Wheel aligners measure caster while the front wheels are steered left and right. Someone must sit in the car to do it, and that person's weight and movement disturb the reading. Garages want a portable, radio-controlled battery robot that turns the steering wheel with nobody in the car. One person must fit it without tools, leave no mark on the car, and lift it out again. The driver's seat is free and may be lowered. The robot must hold the wheel still during a reading without drawing power, and give way before it strains the steering.

It works in dry, dusty workshops and charges on our existing dock. We make garage equipment in small batches. No single tool may cost over 3,000 euro, and one fitter builds each robot with hand tools.

| Need | Target or limit |
|---|---|
| Volume | 200 a year |
| Steering torque | 7 N m |
| Most torque on the wheel | 10 N m |
| Supply and drive power | 12 V, 25 W |
| Three turns of the wheel | 25 s at most |
| Straight-ahead found again | within 1 deg |
| Turning time per charge | 25 min at least |
| Steering wheel rims | 350 to 440 mm across, 28 to 36 mm thick |
| Wheel centre above the pressed seat | 420 to 480 mm, column about 30 deg to the floor |
| Width between seat bolsters | 320 mm |
| Height when packed | 550 mm at most |
| Mass | 6.5 kg at most |
| Handling load | 100 N where a hand lifts or pushes |
| Dock | 13.8 V; two forks 92.5 mm apart, each 5 mm wide, for a 5.5 mm neck with a 7 mm head outside it |
| Works cost | 900 euro at most |

# The design

**What the steering asks**

The robot must put 7 N m into the rim and the same torque into something that stands still. Three turns in 25 s is 7.2 rpm. At 10 rpm, 7 N m is only 7.3 W, so a 25 W motor can afford a lossy gear that locks itself.

The seat lies about half a metre from the column's axis. The reaction there is 7 / 0.5 = 14 N sideways. With rubber on cloth at a friction of 0.6, both feet together must press with 23 N.

**Main choices**

| Choice | Taken | Alternative | Why it loses |
|---|---|---|---|
| Legs | Two folding linkages | Telescopic legs | With the wheel's centre 480 mm up, the robot stands about 703 mm high and its hips 245 mm. Packing to 550 mm takes 153 mm of stroke. Less 47 mm for the foot, a leg closed under its hip has only 45 mm of length for that |
| Holding the angle | Worm gearmotor | Planetary gearmotor and brake | The brake adds wiring, current and one more bought part to pay for within 900 euro |
| Rim clamp | Two coupled sliders, four hooks | Separate hooks | Centred by eye; any error makes the housing orbit the column |
| Covers | Vacuum-formed ABS | Injection moulding | A mould this size costs well over the 3,000 euro limit, and two are needed |

**Drive and slip torque**

The bought motor gives 2.2 N m at 40 rpm through a 75:1 worm. An 18-tooth steel pinion drives a 72-tooth acetal wheel: 2.2 x 4 x 0.95 = 8.4 N m, rated 8.3, at 10 rpm.

The wheel sits in a dry disc clutch. Five disc springs press with 685 N: 685 x 0.3 x 22 mm x 2 faces = 9 N m. The nut is set on the bench by measured slip, so the friction need not be known exactly. An estimated 8 N m remains after 0.3 mm of wear.

- **Teeth:** 9 N m at 36 mm is 250 N. On a 12 mm face with form factor 0.43 that is 48 MPa, high for acetal, so tooth life needs a test.
- **Shaft:** taken as 9.3 mm round where the keyway passes the set screw's pocket, it sees 57 MPa in torsion.
- **Bearings:** a 6901 in front and a 6900 behind straddle the wheel. The front one locates the shaft.

The encoder sits on the output shaft, behind the clutch, so a slip does not lose the angle. One pulse is 360 / 1,024 = 0.35 deg. A red knob sets a notched disc that marks straight-ahead, and a tilt sensor corrects for roll of the housing.

**Gripping unknown rims**

A hollow bar, 50.8 x 11.1 mm, carries two sliders whose racks mesh with one pinion. They therefore move equally from the axis, 99 mm each. A 2 N m twist on the grip, at 9 mm pitch radius, gives 111 N a slider. With a friction of 0.3 and the smallest rim, 222 x 0.3 x 0.175 = 11.7 N m, more than the clutch passes if that friction, still to be tested on rims, holds. A lock knob then pinches the pinion to the bar.

The hooks splay to both sides of the bar, so four points hold the rim. They take rims of 340 to 455 mm. Their mouths open 40 mm and narrow inward. Coated steel can mark leather, so each hook is dipped in soft PVC, 1.5 mm thick, from its tip to just past the mouth; the mouth is then 37 mm.

**Legs that find the seat**

A single link would tip the foot through its whole 112 deg of folding, and the ankle has only 35 deg each way. Two links and a shank form a four-bar linkage that keeps the shank within about 25 deg. Folds from 80 deg to zero put the wheel's centre about 370 to 535 mm above the seat. The range asked for uses the middle of that.

A slanted spring presses each foot down. Each of a leg's four link pivots is also a friction hinge: two disc springs press a bronze washer on the link with 245 N. This is to keep the folded leg up without a latch, which has to be tested, and resists the seat's push. The pivot screw clamps the bush and not the part that swings on it, so tightening it does not change the friction.

With 100 N on a push lever, 223 mm from the hip, the link bears on a stop about 23 mm from the hip. That is 100 x 200 / 177 mm³ = 113 MPa in a 20 x 2.66 mm link of S355.

**Materials and processes at 200 a year**

| Pieces | Material | Process and what it asks |
|---|---|---|
| Chassis, bearing plate, battery strap | Aluminium 5052 | Laser, brake where bent; bearing and gear seats finished in one set-up |
| Cross member, lugs, links, shanks, hooks | Steel S355 | Laser; brake bends with inside radii of 1.5 thicknesses or more; beads pressed in the long links; zinc or powder coat; hook ends dipped in soft PVC |
| Bar | Aluminium 6063 | Sawn from flat tube, slots milled |
| Sliders | Aluminium 6061 | Laser, racks milled |
| Shaft, gear pinion | Steel C45 | Turned; teeth hobbed |
| Gear wheel | Acetal | Turned, hobbed |
| Covers | ABS | Vacuum formed with 3 deg draft, trimmed, drilled |
| Knob, grip, feet, end caps | PA12 | Printed from powder, no tools |
| Guard | Steel S235 | Rod bent, welded |
| Tongue | Aluminium 5052 | Laser, one press stroke for knee and beads |
| Pads | NBR rubber | Pressed in a small two-part mould |

Motor, battery, bearings, encoder, optical fork, disc springs, stop button, label and connectors are bought. The leg springs are coiled from spring steel.

**Power, leads and dock**

The 12 V, 2.2 Ah lead battery weighs 0.9 kg. It lies far back in the base to balance the clamp. A 10 A fuse sits above its plus terminal. The clamp, knob and legs need no current, so no lead crosses a joint. No plug fits another's socket. Two brass pins on an insulating block under the front meet the dock's forks.

**Building and opening it**

1. Weld and plate the hip frame.
2. Stack the clutch dry and set its slip.
3. Fit shaft, board, bearing plate with motor, and sensors.
4. Fit the front cover, hip frame, contacts and battery; plug in the leads.
5. Close the rear cover with its guard, stop button and label; fit the knob and legs.
6. Build the clamp and key it to the shaft.

With the knob and the rear cover off, the battery, fuse and clutch nut can be reached.

**Check against the brief**

| Target | Verdict |
|---|---|
| 200 a year | No part needs an injection mould; the forming, press and pad tools are to be quoted against 3,000 euro each |
| One fitter, hand tools | Not shown: who welds the frames and presses in bearings and clinch nuts is to be settled |
| One person, no tools, no marks | Grip, knobs and levers work by hand; fitting alone and marks are to be tried in cars |
| 7 N m | Drive met, 8.3 N m; the feet's hold to be tested |
| 10 N m at most | Set to 9 N m; drift over life to be tested |
| 12 V, 25 W | Met when running, 2.1 A; a start takes 8.3 A, 100 W, so the controller must limit it or the buyer allow it |
| Three turns in 25 s | Met at rated speed, 18 s |
| Straight-ahead within 1 deg | To be tested; one pulse is 0.35 deg |
| Holds without power | The worm locks without current; backlash of 0.2 mm at 36 mm lets the wheel move 0.3 deg, so its stillness is to be tested |
| 25 min a charge | To be tested; 60% of 2.2 Ah at 2.1 A gives 38 min |
| Rims | Diameters met, about 337 to 452 mm with the PVC on the hooks; a 36 mm thick rim has only 1 mm to spare in the 37 mm mouth, so its fit is to be tested |
| Wheel above seat | Height met by the linkage, about 370 to 535 mm; at a 30 deg column the shank leans up to 37 deg, so for a level seat the ankle's stops at 35 deg must move out |
| 320 mm between bolsters | Met, 280 mm over the pads |
| 550 mm packed | Met, about 510 mm with the bar upright and hooks closed |
| 6.5 kg | The parts add up to about 5.7 kg; to be weighed |
| 100 N handling | Missed at the guard; the levers, and the stop button in its ABS wall, are to be tested. If the guard's upper end carries the load alone, it bends with 7 N m: 166 MPa in two 6 mm rods, where 5 mm rods would see 287 MPa and yield. But the feet hold only to the ABS cover. Brackets that pass the motor and the battery have to be worked out, so that screws from outside hold the feet to the chassis |
| Dry, dusty workshop | Covers overlap but are not sealed; to be tested |
| Dock | Fit met: necks 92.5 mm apart, 5.5 mm thick and long, heads 7 mm; whether 13.8 V less the blocking diode's drop fills the battery is to be worked out |
| 900 euro | Not costed, which must be done before release; formed covers, printed parts and a bought gearmotor serve it |

These weak spots stay open, and the buyer has yet to answer on them:

- A high seat weakens the feet's hold, so it must be lowered; how far is to be worked out from the leg springs.
- The feet are short, and the robot stands free only on a level floor. It can topple on someone, and longer feet alone would not stop that, as ankles loose enough to settle on a seat let it tip: a yellow label beside the guard's lower foot says to dock it or lay it down, never to leave it standing. A stand, or longer feet with ankles that lock, must be worked out before release.
- The worm cannot be turned by hand; the remote has to jog it. With the power cut, a caught hand is freed by slipping the clutch against the steering: (9 + 7) / 0.21 = 76 N at the bar's end. The buyer must say if that will do; if not, the clutch needs a hand release.
- The bar can catch a hand, and a rocker switch is hard to hit in haste. A red latching stop button is therefore the main switch: a push cuts the drive, and twisting it free doesn't start it again. The controller drives only while the remote's key is held, and halts once the signal has been lost for 0.1 s, which is 6 deg at 10 rpm. After power-up or a lost signal the key must first be let go, or a key still held would start the drive. These halts and the restart are to be tested, and the buyer asked whether the bar needs a guard.

The model that follows doesn't yet have the guard's brackets, the wider ankle stops, or a stand or locking ankles, and these hold up its release.

design.py (build123d, millimetres) builds the pieces and their assembly, and ends with product, the parts list, where each made piece names the folder of its shop programs. Its other words: bodies: what moves as one, the first standing still; joins: how the copies of a body hold; joints: a tree, each at 0 in the pose drawn; stops: copies that meet at the end of a range; loops: pins that close a linkage; couples: gears, screws, belts and cables; springs: their two ends; cables: drawn only; order: each copy with the way it comes from, and how far; show: about six seconds of the product at work; yearly: how many are made in a year; spec: the ratings, loads, sizes and flows of such a product; drives: what moves each axis; tools: tool points with their payload. Part 1 of 4:

FILE: design.py
"""Steering wheel robot for caster sweeps: one powered axis, a four-hook rim clamp and two folding legs."""
from functools import cache
from math import acos, atan2, copysign, cos, degrees, hypot, pi, radians, sin, sqrt, tan

from build123d import *


# ---------------------------------------------------------------- frames
ANKLE, LEAN = (0.5, 47.5), 2  # it stands leaning back on its ankles, which brings its weight within 10 of the middle of its feet
UPRIGHT = Plane(Pos(0, *ANKLE) * Rot(-LEAN, 0, 0) * Pos(0, -ANKLE[0], -ANKLE[1]))  # the frame of all above the feet
TILT = 35  # the drive axis lies along the steering column
AXIS_Y, AXIS_Z = -113, 591
STEER = 2  # the bar's angle from upright
BAR_AT = -53  # the bar's middle, along the drive axis
SLOPE = Vector(0, cos(radians(TILT)), sin(radians(TILT)))
COLUMN = Plane((0, AXIS_Y, AXIS_Z), x_dir=(-1, 0, 0), z_dir=SLOPE)  # Y up the housing, Z back along the drive axis
HEAD = Plane(UPRIGHT.location * COLUMN.location)
ROTOR = Plane(HEAD.location * Rot(0, 0, STEER))
CLAMP = Plane(ROTOR.location * Plane((0, 0, BAR_AT), x_dir=(0, 1, 0), z_dir=(-1, 0, 0)).location)  # X along the bar, Z along the grip
SIDES = (1, -1)
LOW = (Align.CENTER, Align.CENTER, Align.MIN)
HIGH = (Align.CENTER, Align.CENTER, Align.MAX)


def tilted(y, z):
    """A place of the upright frame, as (Y, Z) of the housing."""
    p = COLUMN.to_local_coords(Vector(0, y, z))
    return p.Y, p.Z


def head(x, y, z):
    return HEAD.from_local_coords((x, y, z))


def upright(x, y, z):
    return UPRIGHT.from_local_coords((x, y, z))


def down(start, length, lean):
    """The end of a link that hangs from start and leans back by lean."""
    return start[0] + length * sin(radians(lean)), start[1] - length * cos(radians(lean))


# ---------------------------------------------------------------- stock and fastener holes
STEEL_T, STEEL_R = 2.28, 2.28  # sheet and its bend radius
PLATE_T, PLATE_R = 3.04, 4
CLEAR = {3: 3.4, 4: 4.5, 5: 5.5, 6: 6.6}
PITCH = {3: 0.5, 4: 0.7, 5: 0.8, 6: 1, 8: 1.25}
BORING = 0.4  # what the laser leaves in a seat that is bored
SINK = 6.72  # countersink for ISO 10642 M3
CLINCH = {3: (4.2, 6.3, 1.5), 4: (5.4, 7.9, 2), 5: (6.4, 8.7, 2)}  # shank, body, height

# ---------------------------------------------------------------- cross member, tongue and charging contacts
CROSS_W, CROSS_D = 192, 54
CROSS_LOW, CROSS_TOP = 300.5, 328
CROSS_R, CROSS_RELIEF, CROSS_GAP = 3.5, 1, 0.4
TONGUE_BOLT, SIDE_BOLT = (28, 40), (65, 22)  # four M5 from below, in two rows
BOLT_SEAT, SEAT_HOLE = (12.7, 2.66), 15  # steel rings reach through the cover's floor, so that the bolts clamp only metal
TYPE_PLATE, TYPE_AT, TYPE_PIN_X, TYPE_PIN = (60, 16, 0.76), (61, 314), 26, (2, 3, 3.7, 1.3)  # the pin's diameter, length, head and its height
TONGUE_W, TONGUE_KNEE, TONGUE_REACH, TONGUE_BACK, TONGUE_DROP = 79, 23, 75, 28, 10
TONGUE_BEAD_X, TONGUE_BEAD, TONGUE_BEAD_H = 29.5, (14, 50), 1.8
BLOCK = (79, 19, 14.5)
BLOCK_Y = -TONGUE_REACH + BLOCK[1] / 2
BLOCK_SCREW = (18, -2)
PIN_D, PIN_IN, PIN_HEX, PIN_OUT, PIN_Y = 6, 14.5, 7.938, 14, 2
PIN_NECK = (5.5, 4, 9.5)  # diameter, from and to: it lies between the hexagon and the head
PIN_FLAT, PIN_SCREW, PIN_LOCK = 1.5, 10.5, 7  # the screw of the lead's ring tag passes through the pin into the block, and so keeps the pin
LEAD_D, LEAD_CHANNEL, TAG = 1.6, 8, (5.5, 0.8, 14, 3.6)  # the charging leads; the tag's ring, thickness, reach and sleeve
CLEAT, CLEAT_GAP = (40, 10, 8), LEAD_D - 0.3
CLEAT_Y, CLEAT_SCREW, CLEAT_GROOVE, CLEAT_INSERT = -11, 14, 4, (4, 4)
GROMMET_Y, GROMMET_D, GROMMET_BORE = 65.5, 10, 7  # the finished harness passes it, tags first

# ---------------------------------------------------------------- shells
FRONT_WALL, REAR_WALL, END_WALL = 2.3, 2.15, 2.5  # the formed sheet stays thickest on the floor and the upright back
DRAFT = 3
SEAM, SEAM_KNEE, SEAM_FOOT, SEAM_END = 8, -246, -345, -3  # the rear shell's rim drops toward the foot
FRONT_RIM, SHELL_GAP = 19, 0.25
HEAD_R, HEAD_BACK, BODY_BACK, BASE_BACK = 52.5, 70, 79, 82
NECK_X, BODY_X, BASE_X, BULGE_X = 41.5, 53.5, 104, 63  # half widths at the seam
NECK_END, BODY_START, BULGE_START, BODY_END, BASE_START, BASE_END = -72, -95, -166, -213.5, -244, -349
BAND_H, BAND_STEP, LEDGE, HEEL_STEP = 29, 2, -308, 2
REAR_Y, FRONT_Y, CREASE, BELLY, BODY_RISE = 114, -1, -207, (-7, 376), (-108, -119)
SIDE_SCREW_Z = 14.5
NECK_SCREW, BODY_SCREW, BASE_SCREW = -58, -153, -261
STRIP_SCREW, LOW_SCREW, CENTRE_SCREW = (29.5, -121.5), (39, -200), -44
STRIP_T, STRIP_R, STRIP_Y = 1.21, 5, (-116, -142)
STRIP_FLUTES, STRIP_PITCH, STRIP_DEPTH = 9, 2.5, 0.45
COLLAR_D, HUB_HOLE = 32, 30
SWITCH_AT, SWITCH_D, LAMP_AT = (45, -258), 22, (-45, -258)
STOP_THREAD, STOP_DEEP, STOP_NUT = 12, 24, (27, 4)  # the main switch is a latching stop button, held by a ring nut behind the cover
LABEL, LABEL_AT = (60, 26, 0.4), (-54, 347)  # on the rear cover's upright wall, beside the guard's lower foot

# ---------------------------------------------------------------- guard
ROD_D, ROD_X, ROD_BEND = 6, 12, 9  # 100 N on the upper rung bend both rods with 7 N m if the upper foot holds alone: 166 MPa
GUARD_TOP, GUARD_CORNER, GUARD_KNEE = -96, (-113.5, 126.5), (-275, 134)
GUARD_LOW = 352
GUARD_FOOT = (38, 16, 4.76)
RUNG_D, RUNG_L, RUNG_AT, RUNG_SEAT = 4, 31, (25, 143), 0.6

# ---------------------------------------------------------------- drive, all
MODULE, WHEEL_TEETH, PINION_TEETH, BACKLASH = 1, 72, 18, 0.2
CENTRES = MODULE * (WHEEL_TEETH + PINION_TEETH) / 2
SHAFT_D, SHAFT_FRONT, SHAFT_COLLAR = 12, -27, 15.5
TAIL_D, TIP_D, TAIL_END, SHAFT_END = 10, 8, 56, 76
SHAFT_FLATS = 10.2  # they drive the clutch flanges
FLANGE_HOLE = (SHAFT_D + 0.1, SHAFT_FLATS + 0.06, 1.5)
KEY, KEY_L, KEY_DEPTH = 4, 18, 2.5  # DIN 6885 key, 4 x 4 x 18, with one round end: 63 MPa in the hub when the clutch slips
DOG_SCREW, DOG, DOG_SEAT = 8, (3.5, 2.5), (3.6, 2)  # the ISO 4028 set screw's point stands in a pocket of the shaft, and keeps the clamp on it
SHAFT_FIT, SEAT_FIT = 0.01, 0.01  # bearing seats: k5 on the shaft, M7 in the housings
BEARING_W, FRONT_BEARING, REAR_BEARING, REAR_BEARING_AT, LIP = 6, 24, 22, 38.5, 1.5
FRONT_FLANGE, FRONT_FLANGE_END, FRONT_SCREW_R = 50, 7.5, 20.5
CLUTCH_AT, CLUTCH_D, LINING_BORE, LINING_T, WEB, WHEEL_W = 9, 56, 30, 1.5, 5, 12
LINING_EAR, EAR_SEAT = 6.1, 6.35  # three ears key each lining to the wheel, so that it rubs only on steel
FLANGE_T = 2.9  # ground on both faces
WEB_AT = CLUTCH_AT + FLANGE_T + LINING_T
NUT_AT = WEB_AT + WEB + LINING_T + FLANGE_T
# The nut is set on the bench until the clutch slips at 9 N m. Five DIN 2093 B25 springs in series, each 1.6 high when free, are then pressed 1.9 in all:
# 685 N x 0.3 x 22 mm x 2 faces = 9 N m, and 8 after 0.3 of wear. They give up to 860 N, which is 9.5 N m at a friction of 0.25 and 7.6 at 0.2.
DISC_SPRING, DISC_SPRINGS, SPRING_ROOM = (25, 12.2, 0.9, 1.22), 5, 26.5
SPRING_AT = CLUTCH_AT - DISC_SPRINGS * DISC_SPRING[3]
CLUTCH_NUT = (21, 7.6, 5.6, 3, 1.5)  # outside, height, slotted height, slot width and depth; a hook spanner sets it in place, between the flange and the bearing plate
FLATS_AT, THREAD_AT = 7, 21
PINION_W, PINION_HUB, PINION_L, PINION_SCREW, MOTOR_SHAFT = 14, 16, 19.8, 17, 8
BRIDGE_AT, BRIDGE_R, BRIDGE_X, BRIDGE_END = 28, 31, 33, -88
MOTOR_AT = BRIDGE_AT + PLATE_T
SPACERS = [(s * 27, y) for y in (-36, -80) for s in SIDES]
SPACER_AF, SPACER_SPIGOT, SPACER_TAP = 9.525, 6, 11
GEARBOX, GEARBOX_TOP, MOTOR_PILOT = (40, 60, 32), 14.5, 21
MOTOR_SCREWS = [(s * 14, y) for y in (9, -31) for s in SIDES]
CAN_D, CAN_L, CAN_X, CAN_Z = 40, 64, 6, 12
SHOULDER_AT = REAR_BEARING_AT - 0.3  # the front bearing locates the shaft; this gap takes the scatter of plates and spacers
REAR_HOUSING, REAR_PILOT, REAR_SCREW_R = 57, 28, 21
SENSOR_AT = REAR_BEARING_AT + BEARING_W + LIP
ENCODER_D, ENCODER_H, ENCODER_SCREW, SENSOR_EAR = 30, 9, 20.5, 2.5
FORK_SCREW = (10, 22.5)
DISC_D, DISC_AT, DISC_T, DISC_HUB, DISC_END, DISC_NOTCH, DISC_SCREW = 42, 59.5, 1.5, 28, 81, 2.5, 11.2
THRUST_WASHER = (16, 8.4, 1.6)
ZERO_SPRING, ZERO_SPRINGS = (16, 8.2, 0.6, 0.85), 3  # DIN 2093 B16, 1.05 high when free: 280 N hold the knob's setting with 0.4 N m, 10 N at its rim
ZERO_SPRING_AT = SHAFT_END - ZERO_SPRINGS * ZERO_SPRING[3]
KNOB_D, KNOB_AT, KNOB_H, KNOB_FLUTES, KNOB_WALL = 80, 71, 14.5, 20, 3

# ---------------------------------------------------------------- chassis, battery and board, all
CHASSIS_R, CHASSIS_NECK, CHASSIS_BODY, CHASSIS_FOOT = 40, 32.5, 44.5, 75
CHASSIS_Y, CHASSIS_END, RISER_Y, SHELF_END, SHELF_X = 7, 49, 60, 104, 38
FLOOR_Z = CROSS_LOW + STEEL_T + BOLT_SEAT[1]
TAB_W, TAB_H, TAB_INSET = 16, 21, 5.8
BATTERY, BATTERY_BACK, TERMINAL = (178, 35, 61), 106.5, (70, -9)  # 12 V 2.2 Ah lead battery with 4.8 mm tabs; it lies on its side, far back, to balance the clamp
BATTERY_FRONT = BATTERY_BACK - BATTERY[2]
MAT, MAT_SQUEEZE = (35, 38, 5), 1.5
STRAP_Z, STRAP_W, STRAP_SCREW, STRAP_LIP, STRAP_TAB = 373, 80, (30, 13), 11, 14
STRAP_END, END_PLAY = (64, 86), 0.5  # from and to, front to back, of the tab that folds down over each end of the battery
BATTERY_Z = STRAP_Z - BATTERY[1] / 2
FUSE_HOLDER, FUSE_X, FUSE_EAR, FUSE_STUD_X, FUSE_LEAD = (24, 11, 18), -65, 2, -47, (6, 5)  # on the strap, above the battery's plus
MAT_Z = STRAP_Z - BATTERY[1] + MAT_SQUEEZE - MAT[2]
BOARD, BOARD_Y, BOARD_AT = (76, 94, 1.6), -147, 10
BOARD_HOLES = [(s * 33, t * 42) for t in SIDES for s in SIDES]
# No plug fits another's socket. Place, turn, and the plug's width, depth, height and pitch
SOCKETS = {"battery": ((-21, -38), 0, (10.2, 5.2, 19, 5)), "switch": ((-7.5, -38), 0, (7.9, 8.5, 16.5, 3.96)), "motor": ((30.5, -22.5), 90, (9.6, 5.4, 20, 5.5)),
           "charge": ((6, -39), 0, (7.4, 5.8, 9.8, 2.5)), "lamp": ((19, -39), 0, (5.9, 4.5, 8, 2)), "encoder": ((-27, 33), 0, (12.4, 5.8, 9.8, 2.5)), "fork": ((-27, 24), 0, (9.9, 5.8, 9.8, 2.5))}
POWER_PINS = {"battery": 1.8, "switch": 1.7, "motor": 1.4}

# ---------------------------------------------------------------- rim clamp
BAR_L, BAR_W, BAR_T, BAR_WALL, BAR_R = 419, 50.8, 11.112, 1.4, 1  # 2 x 7/16 inch tube
BAR_INSIDE = BAR_T / 2 - BAR_WALL
SLOT_W, SLOT_START, SLOT_END, SLOT_R = 12.8, 20, 163, 2.5
CAP, CAP_END = (55.6, 15.4, 26), 2.5
CAP_PLAY, CAP_BARB, CAP_HOLE, CAP_HOLE_AT = 0.3, 0.7, 6, 14
DRIVER_L, DRIVER_W, DRIVER_BACK, DRIVER_LIP, DRIVER_SCREW = 100, 18, -19.7, 3, 27
DRIVER_HUB, DRIVER_HUB_END, DRIVER_SET = 24, -8.5, -14
NUT_STRIP, NUT_TAIL = (90, 7.8, 4.76), 5  # its threads lie under the holes when its tail is flush with the bar's end
SLIDER_T, SLIDER_L, RACK_TAIL, RACK_HEAD, CLAMP_TEETH, TRAVEL = 7.94, 40, -109, 8, 18, 99.3
RACK_PITCH_Y = MODULE * CLAMP_TEETH / 2
RACK_BACK = BAR_W / 2 - BAR_WALL - 0.3
HOOK_T, HOOK_R, HOOK_W, HOOK_SCREWS = 4.76, 9, 12, (28, 51)  # the hooks take rims of 340 to 455, or 337 to 452 once their outer ends are dipped in soft PVC, 1.5 thick, which is not drawn
HOOK_BENDS = [((62, -10), (62, 10), 61, HOOK_R), ((171.5, 16), (151.5, 48), -19, HOOK_R)]
HOOK = [(SLOT_START, -HOOK_W / 2, 3), (84, -HOOK_W / 2, 40), (131, 14.5, 80), (180, 27.5, 55), (203, 52, 20), (192, 74, 24), (158.5, 88.5, 5.5), (153.5, 77, 5.5),
        (185, 63.5, 8), (189.5, 55, 6), (176, 42.5, 25), (135, 31.5, 40), (78, HOOK_W / 2, 30), (SLOT_START, HOOK_W / 2, 3)]
HOOK_EYE, HOOK_EYE_D, HOOK_HOLE = (185.5, 69), 3.5, 5.2
GRIP_D, GRIP_END, GRIP_BORE, GRIP_FLUTES, GRIP_AT = 22, 84, 12.6, 10, BAR_T / 2 + 0.5
STEM_FLATS, STEM_D, STEM_END, STEM_TAP, GRIP_WEB = 10, 11.6, 26, 10, 3  # the grip is keyed to the pinion by this hexagon
CLAMP_PINION_D, JOURNAL_D = MODULE * (CLAMP_TEETH + 2), 10
BAR_HOLES = (CLAMP_PINION_D + 0.4, JOURNAL_D + 0.2)  # the grip's nose runs in the first
LOCK_D, LOCK_FLATS, LOCK_BORE, LOCK_WASHER, LOCK_TAP = 8, 8.02, 8.1, (28, 5), 8  # on the bar's far face a knob pinches the wall between the pinion and a keyed washer
LOCK_KNOB, LOCK_HUB, LOCK_THREAD, LOCK_RECESS = (32, 15), (18, 5), (2, 10), 13
CIRCLIP, CIRCLIP_GROOVE, SPINDLE_FLOAT = (0.8, 1.5, 3.2), (7.6, 0.9), 0.2  # a DIN 471 circlip (thickness, back, lugs) behind the washer keeps the spindle in both walls while the knob is slack
JOURNAL_OUT, JOURNAL_ROOM, CIRCLIP_ROOM = 0.7, (JOURNAL_D + 0.4, 1.1), (15, 1.3)  # the journal runs right through its wall; the washer is recessed for it and for the circlip
LOCK_AT = -BAR_T / 2 - LOCK_WASHER[1]
CIRCLIP_AT = LOCK_AT + CIRCLIP_ROOM[1] - SPINDLE_FLOAT - CIRCLIP[0]
LOCK_END = LOCK_AT - LOCK_THREAD[1] - PITCH[LOCK_D]

# ---------------------------------------------------------------- legs: (y, z) of the pivots, from the floor up
SHANK_L, KNEES, SHANK_LEAN, SHANK_W = 90, 35, -19.5, 17
REAR_L, REAR_LEAN, FRONT_L, FRONT_LEAN = 171, 10, 190, 16
FOLD, ANKLE_SWING = 112, 35  # the rear link folds to just short of its spring's dead centre, where the pivots' friction holds it
REAR_KNEE, FRONT_KNEE = down(ANKLE, -SHANK_L, SHANK_LEAN), down(ANKLE, KNEES - SHANK_L, SHANK_LEAN)
REAR_HIP, FRONT_HIP = down(REAR_KNEE, -REAR_L, REAR_LEAN), down(FRONT_KNEE, -FRONT_L, FRONT_LEAN)
LINK_T, LINK_W, PIVOT_D, BOSS_D, BOSS_SPIGOT = 2.66, 20, 10, 15.8, 10
BEAD_H, BEAD_R, BEAD_EDGE, BEAD_START, BEAD_END = 2.8, 5, 1, 20, 32
# Every pivot is a friction hinge. Its screw, tightened to 5 N m, clamps only the bush: 4.2 kN on 37 mm2. Behind the link two DIN 2093 C20 springs in series, each 1.15 high when free,
# press a keyed bronze washer on it with 245 N, and with 205 to 265 N where the stack is 0.3 off. The link's other face slides on a PTFE washer
PIVOT_SPRING, FRICTION_T, PIVOT_WASHER = (20, 10.2, 0.5, 0.72), 0.91, (16, 10.1, 0.5)
BUSH_FLATS, FRICTION_PLAY = 8.8, 0.2  # they keep the bronze washer from turning
PIVOT_GAP = 2 * PIVOT_SPRING[3] + FRICTION_T
BUSH_L, BUSH_FLANGE, BUSH_KEYED = PIVOT_GAP + LINK_T + PIVOT_WASHER[2], 1.5, PIVOT_GAP + 0.3
LUG_X, LUG_T, LUG_R, LUG_FLANGE, LUG_LOW = CROSS_W / 2, 2.66, 4, 13, 272
LUG_FRONT = ((-7.5, 326.5), (-35, 295.5))
LUG_REAR = ((32, CROSS_LOW), (9, 278))
STOP_PLAY = 0.07  # for the rear link's trimmed edge and its plating
REAR_X, FRONT_X = 106, 128  # inner faces of the links
SHANK_X = FRONT_X - PIVOT_GAP - LINK_T
FOOT_X = SHANK_X + LINK_T / 2
ANCHOR, ANCHOR_UP, ANCHOR_D, ANCHOR_NECK, ANCHOR_HOLE = (-18.5, 286.5), 18, 7.9, (5, 3), 5
SPRING_X, SPRING_D, SPRING_WIRE, SPRING_COILS, SPRING_FREE = 120.8, 13, 2.4, 53, 146  # music wire, wound without initial tension; lengths are inside the hooks
# A push on the lever starts a folded leg down. Its spring then beats the pivots' friction, so that the foot presses on the seat and follows it while an off-centre rim lifts the robot.
# The spring is nearly relaxed at the lower stop, so that the friction brakes the leg before it gets there.
SPRING_END = down(REAR_KNEE, -ANCHOR_UP, REAR_LEAN)
SPRING_L = hypot(SPRING_END[0] - ANCHOR[0], SPRING_END[1] - ANCHOR[1]) + ANCHOR_NECK[0]
LEVER_NECK, LEVER_BLEND = (18, 2.5), 1.5
LEVER_HUB, LEVER_L, LEVER_W, LEVER_T, LEVER_TAB = 22, 58, 9, 7, (12, 17)
PAD_H, PAD_D, PAD_Y = 31, 31.5, 23.5
PAD_SPIGOT, PAD_SOCKET, PAD_TREAD = (9, 27), 8.5, (7, 11.5)  # the rubber is stretched over a spigot that reaches nearly to its sole
FOOT, FORK, FORK_GAP, FORK_FLOOR, FORK_BLEND = (21, 72, 4.5), (11, 19, 21), LINK_T + 0.16, 9, 2.5
FORK_BOSS, ANKLE_D, ANKLE_HOLE, KNOB_FLATS = (12, 3), 5, 5.4, (9.9, 7)
ANKLE_INSERT = (6.4, 5.8)  # the hole for an M5 heat-set insert, whose knurl of 7.1 melts into it
ANKLE_WASHER = (10, 5.3, 0.5)  # a DIN 137 wave washer keeps the fork shut as the nylon settles


# ================================================================ sketching helpers
def outline(corners):
    """A face through corners (x, y), or (x, y, radius) where they are rounded."""
    ends = []
    for i, corner in enumerate(corners):
        p, r = Vector(*corner[:2]), corner[2] if len(corner) > 2 else 0
        a, b = ((Vector(*corners[k % len(corners)][:2]) - p).normalized() for k in (i - 1, i + 1))
        half = radians(a.get_angle(b)) / 2
        ends.append((p + a * r / tan(half), p + (a + b).normalized() * r * (1 / sin(half) - 1), p + b * r / tan(half)) if r else (p,))
    arcs = [Edge.make_three_point_arc(*e) for e in ends if len(e) == 3]
    lines = [Edge.make_line(p[-1], q[0]) for p, q in zip(ends, ends[1:] + ends[:1]) if (p[-1] - q[0]).length > 1e-6]
    face = Face(Wire(arcs + lines))
    return face if face.normal_at().Z > 0 else -face


def both_sides(half):
    return half + [(-c[0], *c[1:]) for c in half[::-1]]


def inset(face, by):
    return Face(face.outer_wire().offset_2d(-by, kind=Kind.INTERSECTION)) if by else face


def half_section(corners):
    """(radius, height) corners as a sketch to revolve about Z."""
    return Plane.XZ * outline(corners)


def polar(r, angle):
    return r * cos(radians(angle)), r * sin(radians(angle))


def spur(teeth):
    """Involute teeth of 20 degrees, the first on +X."""
    pitch = MODULE * teeth / 2
    base, root, tip = pitch * cos(radians(20)), pitch - 1.25 * MODULE, pitch + MODULE
    involute = lambda r: tan(acos(base / r)) - acos(base / r)
    half = lambda r: degrees((pi * MODULE - BACKLASH) / (4 * pitch) + involute(pitch) - involute(max(r, base)))
    start, edges = max(base, root), []
    for k in range(teeth):
        middle = 360 * k / teeth
        for s in SIDES:
            edges.append(Edge.make_three_point_arc(*(polar(r, middle + s * half(r)) for r in (start, pitch, tip))))
            if root < base:
                edges.append(Edge.make_line(*(polar(r, middle + s * half(r)) for r in (root, base))))
        edges.append(Edge.make_three_point_arc(*(polar(tip, middle + s * half(tip)) for s in (-1, 0, 1))))
        edges.append(Edge.make_three_point_arc(*(polar(root, middle + a) for a in (half(root), 180 / teeth, 360 / teeth - half(root)))))
    face = Face(Wire(edges))
    return face if face.normal_at().Z > 0 else -face


# ================================================================ sheet metal helpers
def k_factor(t, r):
    return 0.38 if r <= t else 0.43 if r <= 3 * t else 0.5


def allowance(t, r, angle):
    return radians(abs(angle)) * (r + k_factor(t, r) * t)


def unfolded(t, r, legs, angles):
    """Where the bend lines and the far edge lie in the flat. Legs run between the sharp corners of the underside."""
    at, lines = legs[0], []
    for leg, angle in zip(legs[1:], angles):
        setback = (r + t * (angle > 0)) * tan(radians(abs(angle)) / 2)
        lines.append(at - setback + allowance(t, r, angle) / 2)
        at += allowance(t, r, angle) - 2 * setback + leg
    return *lines, at


def folded(blank, t, bends, base=(0, 0)):
    """The blank bent on its lines (from, to, angle, radius). The face that holds base stays flat; positive angles fold up."""
    zones = []
    for a, b, angle, r in bends:
        a, b = Vector(*a), Vector(*b)
        across = Vector(0, 0, 1).cross(b - a).normalized() * allowance(t, r, angle) / 2
        zones.append((outline([tuple(p)[:2] for p in (a - across, b - across, b + across, a + across)]), a, across, angle, r))
    panels, solids = list(blank.cut(*(z[0] for z in zones)).faces()), []

    def grow(panel, place, rest):
        panels.remove(panel)
        solids.append(place * Solid.extrude(panel, (0, 0, t)))
        met = [z for z in rest if panel.distance_to(z[0]) < 1e-4]
        for strip, a, across, angle, r in met:
            face = max(blank.intersect(strip).faces(), key=lambda f: f.area)
            child = next(p for p in panels if p.distance_to(face) < 1e-4)
            way = across.normalized() * copysign(1, (child.center() - a).dot(across))
            start, width = a - way * across.length, 2 * across.length
            hinge = Axis(start + Vector(0, 0, t + r if angle > 0 else -r), way.cross(Vector(0, 0, 1)))
            pivot = Pos(hinge.position) * Plane((0, 0, 0), z_dir=hinge.direction).location
            turn = lambda share: pivot * Rot(0, 0, angle * share) * pivot.inverse() * Pos(-way * width * share)
            first, last = (next(e for e in face.edges() if abs((e.center() - start).dot(way) - d) < 1e-4) for d in (0, width))
            if (first.center() + way * width - last.center()).length < 1e-4 and abs(first.length - last.length) < 1e-4:
                solids.append(place * Solid.revolve(Face.extrude(first, (0, 0, t)), abs(angle), hinge if angle > 0 else Axis(hinge.position, -hinge.direction)))
            else:
                ends = [sorted((e @ 0, e @ 1), key=hinge.direction.dot) for e in (first, last)]
                cuts = [(k / 2, [p + (q - p) * k / 2 for p, q in zip(*ends)]) for k in range(3)]
                solids.append(place * Solid.make_loft([turn(s) * Wire.make_polygon([p, q, q + (0, 0, t), p + (0, 0, t)]) for s, (p, q) in cuts]))
            grow(child, place * turn(1), [z for z in rest if z not in met])

    grow(next(p for p in panels if p.is_inside((*base, 0))), Location(), zones)
    return solids[0].fuse(*solids[1:]).clean()


def bores(places, d, along=(0, 0, 1), length=24):
    """Cutters for holes that are drilled after forming."""
    return [Solid.make_cylinder(d / 2, length, Plane(Vector(*p) - Vector(*along) * length / 2, z_dir=along)) for p in places]


# ================================================================ shells
def plan(half, wall, head_r=0, blend=4):
    with BuildSketch() as s:
        add(outline(both_sides(half)))
        if head_r:
            Circle(head_r)
            fillet([v for v in s.vertices() if abs(hypot(v.X, v.Y) - head_r) < 1e-3 and abs(abs(v.X) - half[0][0]) < 1e-3], blend)
    return inset(s.face(), wall)


def tier(top_view, side_view, wall, edge, lean, level):
    """One tier of a shell: a drafted plan, cut to its side view and rounded at the crown. With wall: the room inside it."""
    with BuildPart() as p:
        extrude(Pos(0, 0, 90) * top_view, 115 if lean > 0 else 170, dir=(0, 0, -1))
        draft([f for f in p.faces() if abs(f.normal_at().Z) < 0.01], Plane.XY.offset(level), lean)
        extrude(Plane.YZ * inset(outline(side_view), wall), 150, both=True, mode=Mode.INTERSECT)
        crown = [e for f in p.faces() if abs(f.center().X) < 0.01 and f.normal_at().Z * copysign(1, lean) > 0.1 for e in f.edges()]
        fillet([e for e in crown if sum(e.is_same(other) for other in crown) == 1], edge - wall)
    return p.part


def on_rear_wall(y, z):
    """The point of the upright wall at y that lies at the housing's Z."""
    return (AXIS_Y - y + z * SLOPE.Y) / SLOPE.Z, z


def shoulder(x):
    return BODY_END + (BASE_START - BODY_END) * (x - BODY_X) / (BASE_X - BODY_X)


BAND = [(NECK_X, -26), (NECK_X, NECK_END, 14), (BODY_X, BODY_START, 14), (BODY_X, BULGE_START, 3.2), (BULGE_X, BULGE_START, 5.6), (BULGE_X, shoulder(BULGE_X), 3.2), (BASE_X, BASE_START, 14), (BASE_X, BASE_END, 12)]


@cache
def rear_body(wall):
    s = BAND_STEP
    main = [(NECK_X - s, 0), (NECK_X - s, NECK_END - 1, 14), (BODY_X - s, BODY_START - 1, 14), (BODY_X - s, BODY_END - 1, 5), (BASE_X - s, BASE_START - 1.5, 14), (BASE_X - s, BASE_END + s, 14)]
    main_side = [(70, -20), (70, HEAD_BACK), (BODY_RISE[0], HEAD_BACK, 10), (BODY_RISE[1], BODY_BACK, 12), (-200, BODY_BACK, 30), (-222, BASE_BACK, 30), (*on_rear_wall(REAR_Y, BASE_BACK), 12), on_rear_wall(REAR_Y, -20)]
    back = REAR_Y + s + wall - (END_WALL if wall else 0)
    ledge = (back - AXIS_Y + LEDGE * SLOPE.Z) / SLOPE.Y
    band_side = [(0, -20), (0, BAND_H), (LEDGE + 2, BAND_H, 3), (LEDGE, ledge, 5), on_rear_wall(back, -20)]
    with BuildPart() as p:
        add(tier(plan(main, wall, HEAD_R), main_side, wall, 8, DRAFT, SEAM))
        add(tier(plan(BAND, wall), band_side, wall, 4.5, DRAFT, SEAM))
    return p.part


@cache
def front_body(wall):
    lap = REAR_WALL + SHELL_GAP + (FRONT_RIM - SEAM) * tan(radians(DRAFT))
    half = [(NECK_X, 0), (NECK_X, NECK_END, 14), (BODY_X, BODY_START, 14), (BODY_X, BODY_END, 3.2), (BASE_X, BASE_START, 14), (BASE_X, BASE_END, 12)]
    top_view = plan(half, lap + wall, HEAD_R - 0.2, 2)
    above, behind, seat = CROSS_TOP + 0.3, CROSS_D + 1.5, FLOOR_Z - (wall or END_WALL)
    main = [(70, 60), (70, -FRONT_WALL), (CREASE, -FRONT_WALL, 8), (*tilted(*BELLY), 120), (*tilted(FRONT_Y, above), 6), tilted(150, above)]
    heel = [tilted(behind, 400), (*tilted(behind, CROSS_LOW), 3.5), tilted(140, CROSS_LOW), tilted(140, 400)]
    plug = [tilted(STEEL_T + 0.2, 345), (*tilted(STEEL_T + 0.2, seat), 4.5), tilted(70, seat), tilted(70, 345)]  # sits in the cross member
    inside = CROSS_W / 2 - STEEL_T - 0.2
    with BuildPart() as p:
        add(tier(top_view, main, wall, 5.5, -DRAFT, FRONT_RIM))
        add(tier(plan([(BASE_X - HEEL_STEP, BASE_START - 14), (BASE_X - HEEL_STEP, BASE_END, 12)], lap + wall), heel, wall, 3, -DRAFT, FRONT_RIM))
        add(tier(plan([(inside, -240), (inside, -360)], wall), plug, wall, 4, -DRAFT, -10))
    return p.part


SIDE_SCREWS = [(NECK_X, NECK_SCREW), (BODY_X, BODY_SCREW), (BASE_X, BASE_SCREW)]
FRONT_SCREWS = [(s * x, y) for x, y in (STRIP_SCREW, LOW_SCREW) for s in SIDES]
BOLTS = [(s * x, y) for x, y in (TONGUE_BOLT, SIDE_BOLT) for s in SIDES]
UPWARD, REARWARD = (0, SLOPE.Y, SLOPE.Z), (0, -SLOPE.Z, SLOPE.Y)  # the floor's z and y, in the housing
SIDE_HOLES = [((s * x, y, SIDE_SCREW_Z), (s, 0, 0), CLEAR[4]) for x, y in SIDE_SCREWS for s in SIDES]
REAR_HOLES = SIDE_HOLES + [((0, 0, HEAD_BACK), (0, 0, 1), HUB_HOLE), ((*SWITCH_AT, BASE_BACK), (0, 0, 1), SWITCH_D + 0.5), ((*LAMP_AT, BASE_BACK), (0, 0, 1), 5.1),
                           ((0, GUARD_TOP, HEAD_BACK), (0, 0, 1), CLEAR[4]), ((0, *tilted(REAR_Y + BAND_STEP, GUARD_LOW)), REARWARD, CLEAR[4])]
FRONT_HOLES = SIDE_HOLES + [((0, 0, -FRONT_WALL), (0, 0, -1), COLLAR_D + 1), ((0, CENTRE_SCREW, -FRONT_WALL), (0, 0, -1), CLEAR[4]),
                            *(((x, y, -FRONT_WALL), (0, 0, -1), CLEAR[3]) for x, y in FRONT_SCREWS),
                            *(((x, *tilted(y, CROSS_LOW + STEEL_T)), (0, -SLOPE.Y, -SLOPE.Z), SEAT_HOLE) for x, y in BOLTS),
                            ((0, *tilted(GROMMET_Y, CROSS_LOW)), (0, -SLOPE.Y, -SLOPE.Z), GROMMET_D)]


def make_rear_shell():
    with BuildPart() as p:
        add(rear_body(0))
        add(rear_body(REAR_WALL), mode=Mode.SUBTRACT)
        rim = [(80, SEAM), (SEAM_KNEE, SEAM), (SEAM_FOOT, SEAM_END), (-440, SEAM_END), (-440, -40), (80, -40)]
        extrude(Plane.YZ * outline(rim), 150, both=True, mode=Mode.SUBTRACT)
        for at, along, d in REAR_HOLES:
            add(bores([at], d, along, 12), mode=Mode.SUBTRACT)
    return p.part


def make_front_shell():
    with BuildPart() as p:
        add(front_body(0))
        add(front_body(FRONT_WALL), mode=Mode.SUBTRACT)
        split(bisect_by=Plane.XY.offset(FRONT_RIM), keep=Keep.BOTTOM)
        for at, along, d in FRONT_HOLES:
            add(bores([at], d, along, 14), mode=Mode.SUBTRACT)
    return p.part


STRIP_LINE, STRIP_EDGE = unfolded(STRIP_T, STRIP_R, [BODY_X - REAR_WALL + STRIP_T - 0.7, SEAM - 0.3 + FRONT_WALL + STRIP_T], [90])
STRIP_BENDS = [((s * STRIP_LINE, STRIP_Y[0] + 1), (s * STRIP_LINE, STRIP_Y[1] - 1), 90, STRIP_R) for s in SIDES]
STRIP_LINES = [sum(STRIP_Y) / 2 + (k - (STRIP_FLUTES - 1) / 2) * STRIP_PITCH for k in range(STRIP_FLUTES)]


def strip_blank():
    with BuildSketch() as s:
        add(outline(both_sides([(STRIP_EDGE, y, 1) for y in STRIP_Y])))
        with Locations(FRONT_SCREWS[:2]):
            Circle(CLEAR[3] / 2, mode=Mode.SUBTRACT)
    return s.face()


def make_strip():
    with BuildPart() as p:
        add(folded(strip_blank(), STRIP_T, STRIP_BENDS, (0, STRIP_SCREW[1])))
        with BuildSketch(Plane.YZ):
            with Locations([(y, 0) for y in STRIP_LINES]):
                RegularPolygon(STRIP_DEPTH, 4)
        extrude(amount=BODY_X, both=True, mode=Mode.SUBTRACT)
    return p.part


def make_knob():
    r, floor = KNOB_D / 2, DISC_END - KNOB_AT
    with BuildPart() as p:
        Cylinder(r, KNOB_H, align=LOW)
        chamfer(p.edges().sort_by(Axis.Z)[-1], 1.5)
        with PolarLocations(r + 7.4, KNOB_FLUTES):
            Cylinder(9, KNOB_H, align=LOW, mode=Mode.SUBTRACT)
        Cylinder(r - KNOB_WALL - 1.5, KNOB_H - KNOB_WALL, align=LOW, mode=Mode.SUBTRACT)  # hollow
        with Locations((0, 0, floor - 5)):
            Cylinder(DISC_HUB / 2 + KNOB_WALL, KNOB_H - floor + 4, align=LOW)
        revolve(half_section([(0, 0), (DISC_HUB / 2 + 0.8, 0), (DISC_HUB / 2 + 0.8, floor - 5), (DISC_HUB / 2 + 0.15, floor - 4.3), (DISC_HUB / 2 + 0.15, floor), (0, floor)]), Axis.Z, mode=Mode.SUBTRACT)
        with Locations([(s * DISC_SCREW, 0, KNOB_H) for s in SIDES]):
            CounterBoreHole(CLEAR[3] / 2, 3.3, 2.5)
        with Locations((0, r - 10, KNOB_H)):  # the zero mark
            Box(1.2, 12, 0.6, align=HIGH, mode=Mode.SUBTRACT)
    return p.part


# ================================================================ guard
GUARD_BACK = COLUMN.from_local_coords((0, *GUARD_KNEE)).Y
GUARD_PATH = [(GUARD_TOP, HEAD_BACK + 1.2), GUARD_CORNER, GUARD_KNEE, tilted(GUARD_BACK, GUARD_LOW), tilted(REAR_Y + BAND_STEP + 0.5, GUARD_LOW)]


def make_guard_rod():
    with BuildPart() as p:
        with BuildLine() as path:
            FilletPolyline([(0, *c) for c in GUARD_PATH], radius=ROD_BEND)
        with BuildSketch(Plane((0, *GUARD_PATH[0]), z_dir=Vector(0, *GUARD_PATH[1]) - Vector(0, *GUARD_PATH[0]))):
            Circle(ROD_D / 2)
        sweep(path=path.wire())
    return p.part


def rung_place(along):
    a, b = Vector(0, *GUARD_CORNER), Vector(0, *GUARD_KNEE)
    way = (b - a).normalized()
    return a + way * along + way.cross(Vector(1, 0, 0)) * ((ROD_D + RUNG_D) / 2 - RUNG_SEAT)


def make_guard_rung():
    with BuildPart() as p:
        Cylinder(RUNG_D / 2, RUNG_L)
        chamfer(p.edges().filter_by(GeomType.CIRCLE), 0.4)
        with Locations([(0, 0, s * ROD_X) for s in SIDES]):  # the rods lie in these grooves for welding
            Torus((ROD_D + RUNG_D) / 2 - RUNG_SEAT, ROD_D / 2, mode=Mode.SUBTRACT)
    return p.part


def guard_foot_blank():
    with BuildSketch() as s:
        SlotOverall(*GUARD_FOOT[:2])
        with GridLocations(2 * ROD_X, 0, 2, 1):
            Circle(ROD_D / 2 + 0.1, mode=Mode.SUBTRACT)
    return s.face()


def make_guard_foot():
    with BuildPart() as p:
        extrude(guard_foot_blank(), GUARD_FOOT[2])
        Hole(4 / 2)
    return p.part


def make_top_foot():
    """As the guard's lower foot, with longer holes for the rods' slant."""
    with BuildPart() as p:
        extrude(top_foot_blank(), GUARD_FOOT[2])
        Hole(4 / 2)
    return p.part


def top_foot_blank():
    with BuildSketch() as s:
        SlotOverall(*GUARD_FOOT[:2])
        with Locations([(side * ROD_X, -0.65) for side in SIDES]):
            SlotOverall(ROD_D + 1.3, ROD_D + 0.1, rotation=90, mode=Mode.SUBTRACT)
    return s.face()


# ================================================================ chassis
CHASSIS_KNEE = on_rear_wall(CHASSIS_Y, 0)[0]
KNEE_Z = COLUMN.from_local_coords((0, CHASSIS_KNEE, 0)).Z
CHASSIS_LEGS = [-CHASSIS_KNEE, KNEE_Z - FLOOR_Z]
KNEE_LINE, HEEL_LINE, RISER_LINE, SHELF_LINE, SHELF_EDGE = (-v for v in unfolded(PLATE_T, PLATE_R, [*CHASSIS_LEGS, RISER_Y - CHASSIS_Y, MAT_Z - PLATE_T - FLOOR_Z, SHELF_END - RISER_Y], [-TILT, 90, 90, -90]))
*_, FOOT_EDGE = (-v for v in unfolded(PLATE_T, PLATE_R, [*CHASSIS_LEGS, CHASSIS_END - CHASSIS_Y], [-TILT, 90]))
TABS = [(y, *unfolded(PLATE_T, PLATE_R, [x - TAB_INSET, TAB_H], [90])) for x, y in SIDE_SCREWS[:2]]
CHASSIS_BENDS = [((s * line, y - TAB_W / 2 - 1), (s * line, y + TAB_W / 2 + 1), 90, PLATE_R) for y, line, _ in TABS for s in SIDES] + [
    *(((s * (SHELF_X - 1), line), (s * (CHASSIS_FOOT + 1), line), angle, PLATE_R) for line, angle in ((SHELF_LINE, -90), (RISER_LINE, 90)) for s in SIDES),
    ((-CHASSIS_FOOT - 1, HEEL_LINE), (CHASSIS_FOOT + 1, HEEL_LINE), 90, PLATE_R), ((-CHASSIS_BODY - 1, KNEE_LINE), (CHASSIS_BODY + 1, KNEE_LINE), -TILT, PLATE_R)]
HOUSING_SCREWS = [polar(FRONT_SCREW_R, a) for a in (90, 210, 330)]
STANDOFFS = [(x, BOARD_Y + y) for x, y in BOARD_HOLES]
TAB_NUTS = [(s, (s * (x - TAB_INSET - PLATE_T), y, SIDE_SCREW_Z)) for x, y in SIDE_SCREWS[:2] for s in SIDES]
STRAP_SCREWS = [(s * STRAP_SCREW[0], CHASSIS_Y + PLATE_T, STRAP_Z + STRAP_SCREW[1]) for s in SIDES]


def chassis_blank():
    half = [(CHASSIS_NECK, 0), (CHASSIS_NECK, NECK_END - 3, 10), (CHASSIS_BODY, BODY_START - 3, 10), (CHASSIS_BODY, KNEE_LINE - 15, 10), (CHASSIS_FOOT, HEEL_LINE + 30, 10),
            (CHASSIS_FOOT, SHELF_EDGE, 4), (SHELF_X, SHELF_EDGE, 4), (SHELF_X, FOOT_EDGE, 2)]
    with BuildSketch() as s:
        add(outline(both_sides(half)))
        Circle(CHASSIS_R)
        for y, line, edge in TABS:
            root = line - allowance(PLATE_T, PLATE_R, 90) / 2
            for side in SIDES:
                add(outline([(side * root, y - TAB_W / 2), (side * edge, y - TAB_W / 2, 4), (side * edge, y + TAB_W / 2, 4), (side * root, y + TAB_W / 2)]))
                with Locations([(side * (root + 8.3), y + end * (TAB_W / 2 + 1.6)) for end in SIDES]):
                    SlotOverall(23, 3.2, mode=Mode.SUBTRACT)
        Circle(COLLAR_D / 2 - BORING, mode=Mode.SUBTRACT)
        with Locations((0, HEEL_LINE + 40)):
            RectangleRounded(70, 40, 8, mode=Mode.SUBTRACT)
    return s.face()


def make_chassis():
    with BuildPart() as p:
        add(folded(chassis_blank(), PLATE_T, CHASSIS_BENDS, (0, CENTRE_SCREW)))
        add(bores([(0, 0, 0)], COLLAR_D), mode=Mode.SUBTRACT)
        with Locations(Plane.XY.rotated((0, 180, 0))):
            with Locations(HOUSING_SCREWS):
                CounterSinkHole(CLEAR[3] / 2, SINK / 2, PLATE_T, 90)
        add(bores([(*c, 0) for c in SPACERS], 4), mode=Mode.SUBTRACT)
        add(bores([(*c, 0) for c in FRONT_SCREWS + STANDOFFS], CLINCH[3][0], length=8), mode=Mode.SUBTRACT)
        add(bores([(0, CENTRE_SCREW, 0)], CLINCH[4][0]), mode=Mode.SUBTRACT)
        add(bores([at for _, at in TAB_NUTS], CLINCH[4][0], (1, 0, 0), 8), mode=Mode.SUBTRACT)
        add(bores([(x, *tilted(y, FLOOR_Z)) for x, y in BOLTS], CLINCH[5][0], UPWARD), mode=Mode.SUBTRACT)
        add(bores([(x, *tilted(y, z)) for x, y, z in STRAP_SCREWS], CLINCH[4][0], REARWARD, 10), mode=Mode.SUBTRACT)
    return p.part


REAR_SCREWS = [polar(REAR_SCREW_R, a) for a in (30, 150, 270)]
MOTOR_HOLES = [(x, y - CENTRES) for x, y in MOTOR_SCREWS]
BRIDGE_SEATS = [((0, 0), REAR_PILOT), ((0, -CENTRES), MOTOR_PILOT), *((c, SPACER_SPIGOT) for c in SPACERS)]


def bridge_blank():
    with BuildSketch() as s:
        add(outline(both_sides([(BRIDGE_R, 0), (BRIDGE_X, -28, 10), (BRIDGE_X, BRIDGE_END, 6)])))
        Circle(BRIDGE_R)
        with Locations(REAR_SCREWS + MOTOR_HOLES):
            Circle(CLEAR[4] / 2, mode=Mode.SUBTRACT)
        for at, d in BRIDGE_SEATS[:2]:
            with Locations(at):
                Circle(d / 2 - BORING, mode=Mode.SUBTRACT)
    return s.face()


def make_bearing_plate():
    with BuildPart() as p:
        extrude(bridge_blank(), PLATE_T)
        for at, d in BRIDGE_SEATS:
            with Locations(at):
                Hole(d / 2)
    return p.part


SPACER_L = BRIDGE_AT - PLATE_T
SPACER_END = SPACER_L + PLATE_T - 0.24
SPACER_TOP = [(SPACER_AF, SPACER_L), (SPACER_SPIGOT / 2 - 0.03, SPACER_L), (SPACER_SPIGOT / 2 - 0.03, SPACER_END - 0.3), (SPACER_SPIGOT / 2 - 0.33, SPACER_END)]


def make_spacer():
    with BuildPart() as p:
        with BuildSketch():
            RegularPolygon(SPACER_AF / 2, 6, major_radius=False)
        extrude(amount=SPACER_END)
        revolve(half_section([*SPACER_TOP, (SPACER_AF, SPACER_END)]), Axis.Z, mode=Mode.SUBTRACT)
        Hole((4 - PITCH[4]) / 2)
        with Locations((0, 0, SPACER_TAP / 2), (0, 0, SPACER_END - SPACER_TAP / 2)):
            Cylinder(4 / 2, SPACER_TAP, mode=Mode.SUBTRACT)
    return p.part


STRAP_HOLE = COLUMN.from_local_coords((0, BASE_SCREW, SIDE_SCREW_Z))
STRAP_X, STRAP_ARM = BASE_X - TAB_INSET - 0.2, 15
STRAP_FRONT = CHASSIS_Y + PLATE_T
EAR_LINE, EAR_EDGE = unfolded(STEEL_T, STEEL_R, [STRAP_X, STRAP_HOLE.Z - STRAP_Z + 6.5], [90])
FLANGE_LINE, FLANGE_EDGE = (-v for v in unfolded(STEEL_T, STEEL_R, [-STRAP_FRONT, STRAP_SCREW[1] + 7], [90]))
LIP_LINE, LIP_EDGE = unfolded(STEEL_T, STEEL_R, [BATTERY_BACK + 0.3, STRAP_LIP], [-90])
TAB_LINE, TAB_EDGE = (-v for v in unfolded(STEEL_T, STEEL_R, [0.3 - BATTERY_FRONT, STRAP_LIP], [-90]))
END_LINE, END_EDGE = unfolded(STEEL_T, STEEL_R, [BATTERY[0] / 2 + END_PLAY, STRAP_LIP], [-90])
STRAP_BENDS = [((s * END_LINE, STRAP_END[0] - 1), (s * END_LINE, STRAP_END[1] + 1), -90, STEEL_R) for s in SIDES] + [
    ((-STRAP_TAB - 1, TAB_LINE), (STRAP_TAB + 1, TAB_LINE), -90, STEEL_R)] + [((s * EAR_LINE, STRAP_HOLE.Y - 10), (s * EAR_LINE, STRAP_HOLE.Y + 10), 90, STEEL_R) for s in SIDES] + [
    ((-STRAP_W / 2 - 1, line), (STRAP_W / 2 + 1, line), angle, STEEL_R) for line, angle in ((FLANGE_LINE, 90), (LIP_LINE, -90))]


def strap_blank():
    front, back = STRAP_HOLE.Y - STRAP_ARM / 2, STRAP_HOLE.Y + STRAP_ARM / 2
    x, notch = STRAP_W / 2, END_LINE - 12
    end_tab = [(notch, back, 3), (notch, STRAP_END[0], 3), *((END_EDGE, y, 3) for y in STRAP_END), (x, STRAP_END[1], 8)]
    half = [(x, FLANGE_EDGE, 4), (x, front, 8), (EAR_EDGE, front, 6), (EAR_EDGE, back, 6), *end_tab, (x, LIP_EDGE, 4)]
    with BuildSketch() as s:
        add(outline(both_sides(half)))
        with Locations([(side * STRAP_SCREW[0], FLANGE_EDGE + 7) for side in SIDES]):
            Circle(CLEAR[4] / 2, mode=Mode.SUBTRACT)
        add(outline(both_sides([(STRAP_TAB + 3, STRAP_FRONT + 12, 3), (STRAP_TAB + 3, TAB_LINE + 5.5, 1.4), (STRAP_TAB, TAB_LINE + 5.5, 1.4), (STRAP_TAB, TAB_EDGE, 2)])), mode=Mode.SUBTRACT)
        with Locations((0, BATTERY_BACK - 28)):
            RectangleRounded(50, 30, 8, mode=Mode.SUBTRACT)
    return s.face()


STRAP_NUTS = [(s, (s * (STRAP_X - STEEL_T), STRAP_HOLE.Y, STRAP_HOLE.Z - STRAP_Z)) for s in SIDES]
FUSE_STUD = (FUSE_STUD_X, STRAP_HOLE.Y)


def make_battery_strap():
    with BuildPart() as p:
        add(folded(strap_blank(), STEEL_T, STRAP_BENDS, (STRAP_W / 2, STRAP_HOLE.Y)))
        add(bores([at for _, at in STRAP_NUTS], CLINCH[4][0], (1, 0, 0), 8), mode=Mode.SUBTRACT)
        with Locations(FUSE_STUD):
            Hole(4 / 2)
    return p.part


def mat_blank():
    with BuildSketch() as s:
        RectangleRounded(*MAT[:2], 3)
    return s.face()


def make_battery_mat():
    with BuildPart() as p:
        extrude(mat_blank(), MAT[2])
    return p.part


def plug_pole(name, pole):
    """Where a pole of a two-pole plug lies on the board; pole 0 is the plug's middle."""
    at, turn, (*_, pitch) = SOCKETS[name]
    return tuple(a + b for a, b in zip(at, polar(pole * pitch / 2, turn)))

def make_board():
    with BuildPart() as p:
        with BuildSketch():
            Rectangle(*BOARD[:2])
            with Locations(BOARD_HOLES):
                Circle(1.6, mode=Mode.SUBTRACT)
            for name, d in POWER_PINS.items():
                with Locations([plug_pole(name, s) for s in SIDES]):
                    Circle(d / 2, mode=Mode.SUBTRACT)
        extrude(amount=BOARD[2])
    return p.part


# ================================================================ drive: the collar
def stepped(steps, lead=0.5):
    """Corners of a stepped round from (diameter, from, to). Every outer edge is chamfered; a seat that is only a fit larger begins with a taper."""
    corners = []
    for i, (d, start, end) in enumerate(steps):
        before, after = steps[i - 1][0] if i else 0, steps[i + 1][0] if i + 1 < len(steps) else 0
        for other, at, way in ((before, start, 1), (after, end, -1)):
            edge = min(lead, (d - other) / 6)
            corners += [(d / 2, at)] if edge <= 0 else [(d / 2, at + way * 2 * lead)] if d - other < 0.1 else [(d / 2 - edge, at), (d / 2, at + way * edge)][::way]
    return corners


def bored(steps, lead=0.5):
    """The same for a bore: every mouth has a lead-in."""
    return [(100 - r, z) for r, z in stepped([(200 - d, start, end) for d, start, end in steps], lead)]


def round_section(outside, inside=None):
    return half_section(outside + (inside[::-1] if inside else [(0, outside[-1][1]), (0, outside[0][1])]))


def tapped_end(d, depth, face, way=-1):
    """The cutter for a blind tapped hole on the axis: thread, three more pitches of core, and the drill's point."""
    core, floor = (d - PITCH[d]) / 2, depth + 3 * PITCH[d]
    return half_section([(r, face + way * z) for r, z in [(0, 0), (d / 2, 0), (d / 2, depth), (core, depth), (core, floor), (0, floor + 0.6 * core)]])


SHAFT = stepped([(SHAFT_D - 0.04, SHAFT_FRONT, -BEARING_W - 1), (SHAFT_D + SHAFT_FIT, -BEARING_W - 1, 0), (SHAFT_COLLAR, 0, SPRING_AT), (SHAFT_D, SPRING_AT, SHOULDER_AT),
                 (TAIL_D + SHAFT_FIT, SHOULDER_AT, SENSOR_AT - 1), (TAIL_D - 0.02, SENSOR_AT - 1, TAIL_END), (TIP_D - 0.06, TAIL_END, SHAFT_END)])
SHAFT_TAP = 10
KEY_SEAT = Plane((0, SHAFT_D / 2 - KEY_DEPTH, SHAFT_FRONT), x_dir=(0, 0, 1), z_dir=(0, 1, 0))


def key_outline():
    return outline([(0, -KEY / 2), (KEY_L, -KEY / 2, KEY / 2), (KEY_L, KEY / 2, KEY / 2), (0, KEY / 2)])


def make_output_shaft():
    with BuildPart() as p:
        revolve(round_section(SHAFT), Axis.Z)
        revolve(tapped_end(5, SHAFT_TAP, SHAFT_END), Axis.Z, mode=Mode.SUBTRACT)
        extrude(KEY_SEAT * key_outline(), SHAFT_D, mode=Mode.SUBTRACT)
        add(bores([(SHAFT_D / 2, 0, DRIVER_SET)], DOG_SEAT[0], (1, 0, 0), 2 * DOG_SEAT[1]), mode=Mode.SUBTRACT)
        with Locations([(0, s * (SHAFT_FLATS + SHAFT_D) / 2, FLATS_AT) for s in SIDES]):
            Box(SHAFT_D, SHAFT_D, REAR_BEARING_AT - FLATS_AT, align=LOW, mode=Mode.SUBTRACT)
    return p.part


FRONT_HOUSING = (stepped([(COLLAR_D - 0.04, -BEARING_W - LIP, PLATE_T), (FRONT_FLANGE, PLATE_T, FRONT_FLANGE_END)]),
                 bored([(FRONT_BEARING - 4, -BEARING_W - LIP, -BEARING_W), (FRONT_BEARING - SEAT_FIT, -BEARING_W, 0.5), (SPRING_ROOM, 0.5, FRONT_FLANGE_END)], 0.4))


def make_front_housing():
    with BuildPart() as p:
        revolve(round_section(*FRONT_HOUSING), Axis.Z)
        with Locations(HOUSING_SCREWS):
            Hole(3 / 2)
    return p.part


REAR_SEAT = (stepped([(REAR_PILOT - 0.04, BRIDGE_AT + 0.3, MOTOR_AT), (REAR_HOUSING, MOTOR_AT, SENSOR_AT)]),
             bored([(REAR_BEARING + 1, BRIDGE_AT + 0.3, REAR_BEARING_AT - 0.5), (REAR_BEARING - SEAT_FIT, REAR_BEARING_AT - 0.5, SENSOR_AT - LIP), (REAR_BEARING - 4, SENSOR_AT - LIP, SENSOR_AT)], 0.4))
ENCODER_SCREWS = [(s * ENCODER_SCREW, 0) for s in SIDES]
FORK_SCREWS = [(s * FORK_SCREW[0], FORK_SCREW[1]) for s in SIDES]


def make_rear_housing():
    with BuildPart() as p:
        revolve(round_section(*REAR_SEAT), Axis.Z)
        with Locations(REAR_SCREWS):
            Hole(4 / 2)
        with Locations(ENCODER_SCREWS + FORK_SCREWS):
            Hole(3 / 2)
    return p.part


WHEEL_BORE, WHEEL_RECESS = SHAFT_D + 0.1, CLUTCH_D + 0.6
EARS = [polar(CLUTCH_D / 2, a) for a in (0, 120, 240)]


def make_wheel():
    with BuildPart() as p:
        extrude(spur(WHEEL_TEETH), WHEEL_W / 2, both=True)
        Hole(WHEEL_BORE / 2)
        with Locations([(0, 0, s * (WEB + WHEEL_W) / 2) for s in SIDES]):
            Cylinder(WHEEL_RECESS / 2, WHEEL_W, mode=Mode.SUBTRACT)
        chamfer([e for e in p.edges().filter_by(GeomType.CIRCLE) if abs(e.radius - WHEEL_BORE / 2) < 1e-3], 0.5)
        with Locations(EARS):
            Hole(EAR_SEAT / 2)
    return p.part


def flange_blank():
    with BuildSketch() as s:
        Circle(CLUTCH_D / 2)
        Circle(SHAFT_FLATS / 2 - BORING, mode=Mode.SUBTRACT)
    return s.face()


def make_clutch_flange():
    with BuildPart() as p:
        extrude(flange_blank(), FLANGE_T)
        with BuildSketch():
            RectangleRounded(*FLANGE_HOLE)
        extrude(amount=FLANGE_T, mode=Mode.SUBTRACT)
    return p.part


def lining_blank():
    with BuildSketch() as s:
        Circle(CLUTCH_D / 2)
        with Locations(EARS):
            Circle(LINING_EAR / 2)
        Circle(LINING_BORE / 2, mode=Mode.SUBTRACT)
    return s.face()


def make_lining():
    with BuildPart() as p:
        extrude(lining_blank(), LINING_T)
    return p.part


def make_pinion():
    with BuildPart() as p:
        extrude(spur(PINION_TEETH), PINION_W)
        with Locations((0, 0, PINION_W)):
            Cylinder(PINION_HUB / 2, PINION_L - PINION_W, align=LOW)
        Hole(MOTOR_SHAFT / 2)
        chamfer([e for e in p.edges().filter_by(GeomType.CIRCLE) if abs(e.radius - MOTOR_SHAFT / 2) < 1e-3], 0.4)
        add(bores([(PINION_HUB / 2, 0, PINION_SCREW)], 4, (1, 0, 0), PINION_HUB), mode=Mode.SUBTRACT)
    return p.part


DISC_START = TAIL_END + THRUST_WASHER[2]
DISC = (stepped([(THRUST_WASHER[0], DISC_START, DISC_AT), (DISC_D, DISC_AT, DISC_AT + DISC_T), (DISC_HUB, DISC_AT + DISC_T, DISC_END)], 0.3),
        bored([(TIP_D, DISC_START, ZERO_SPRING_AT), (ZERO_SPRING[0] + 0.4, ZERO_SPRING_AT, DISC_END)], 0.3))
DISC_NOTCH_R, DISC_TAP = 16.5, 9.5  # the zero lies midway between the encoder's counts at the notch's two edges
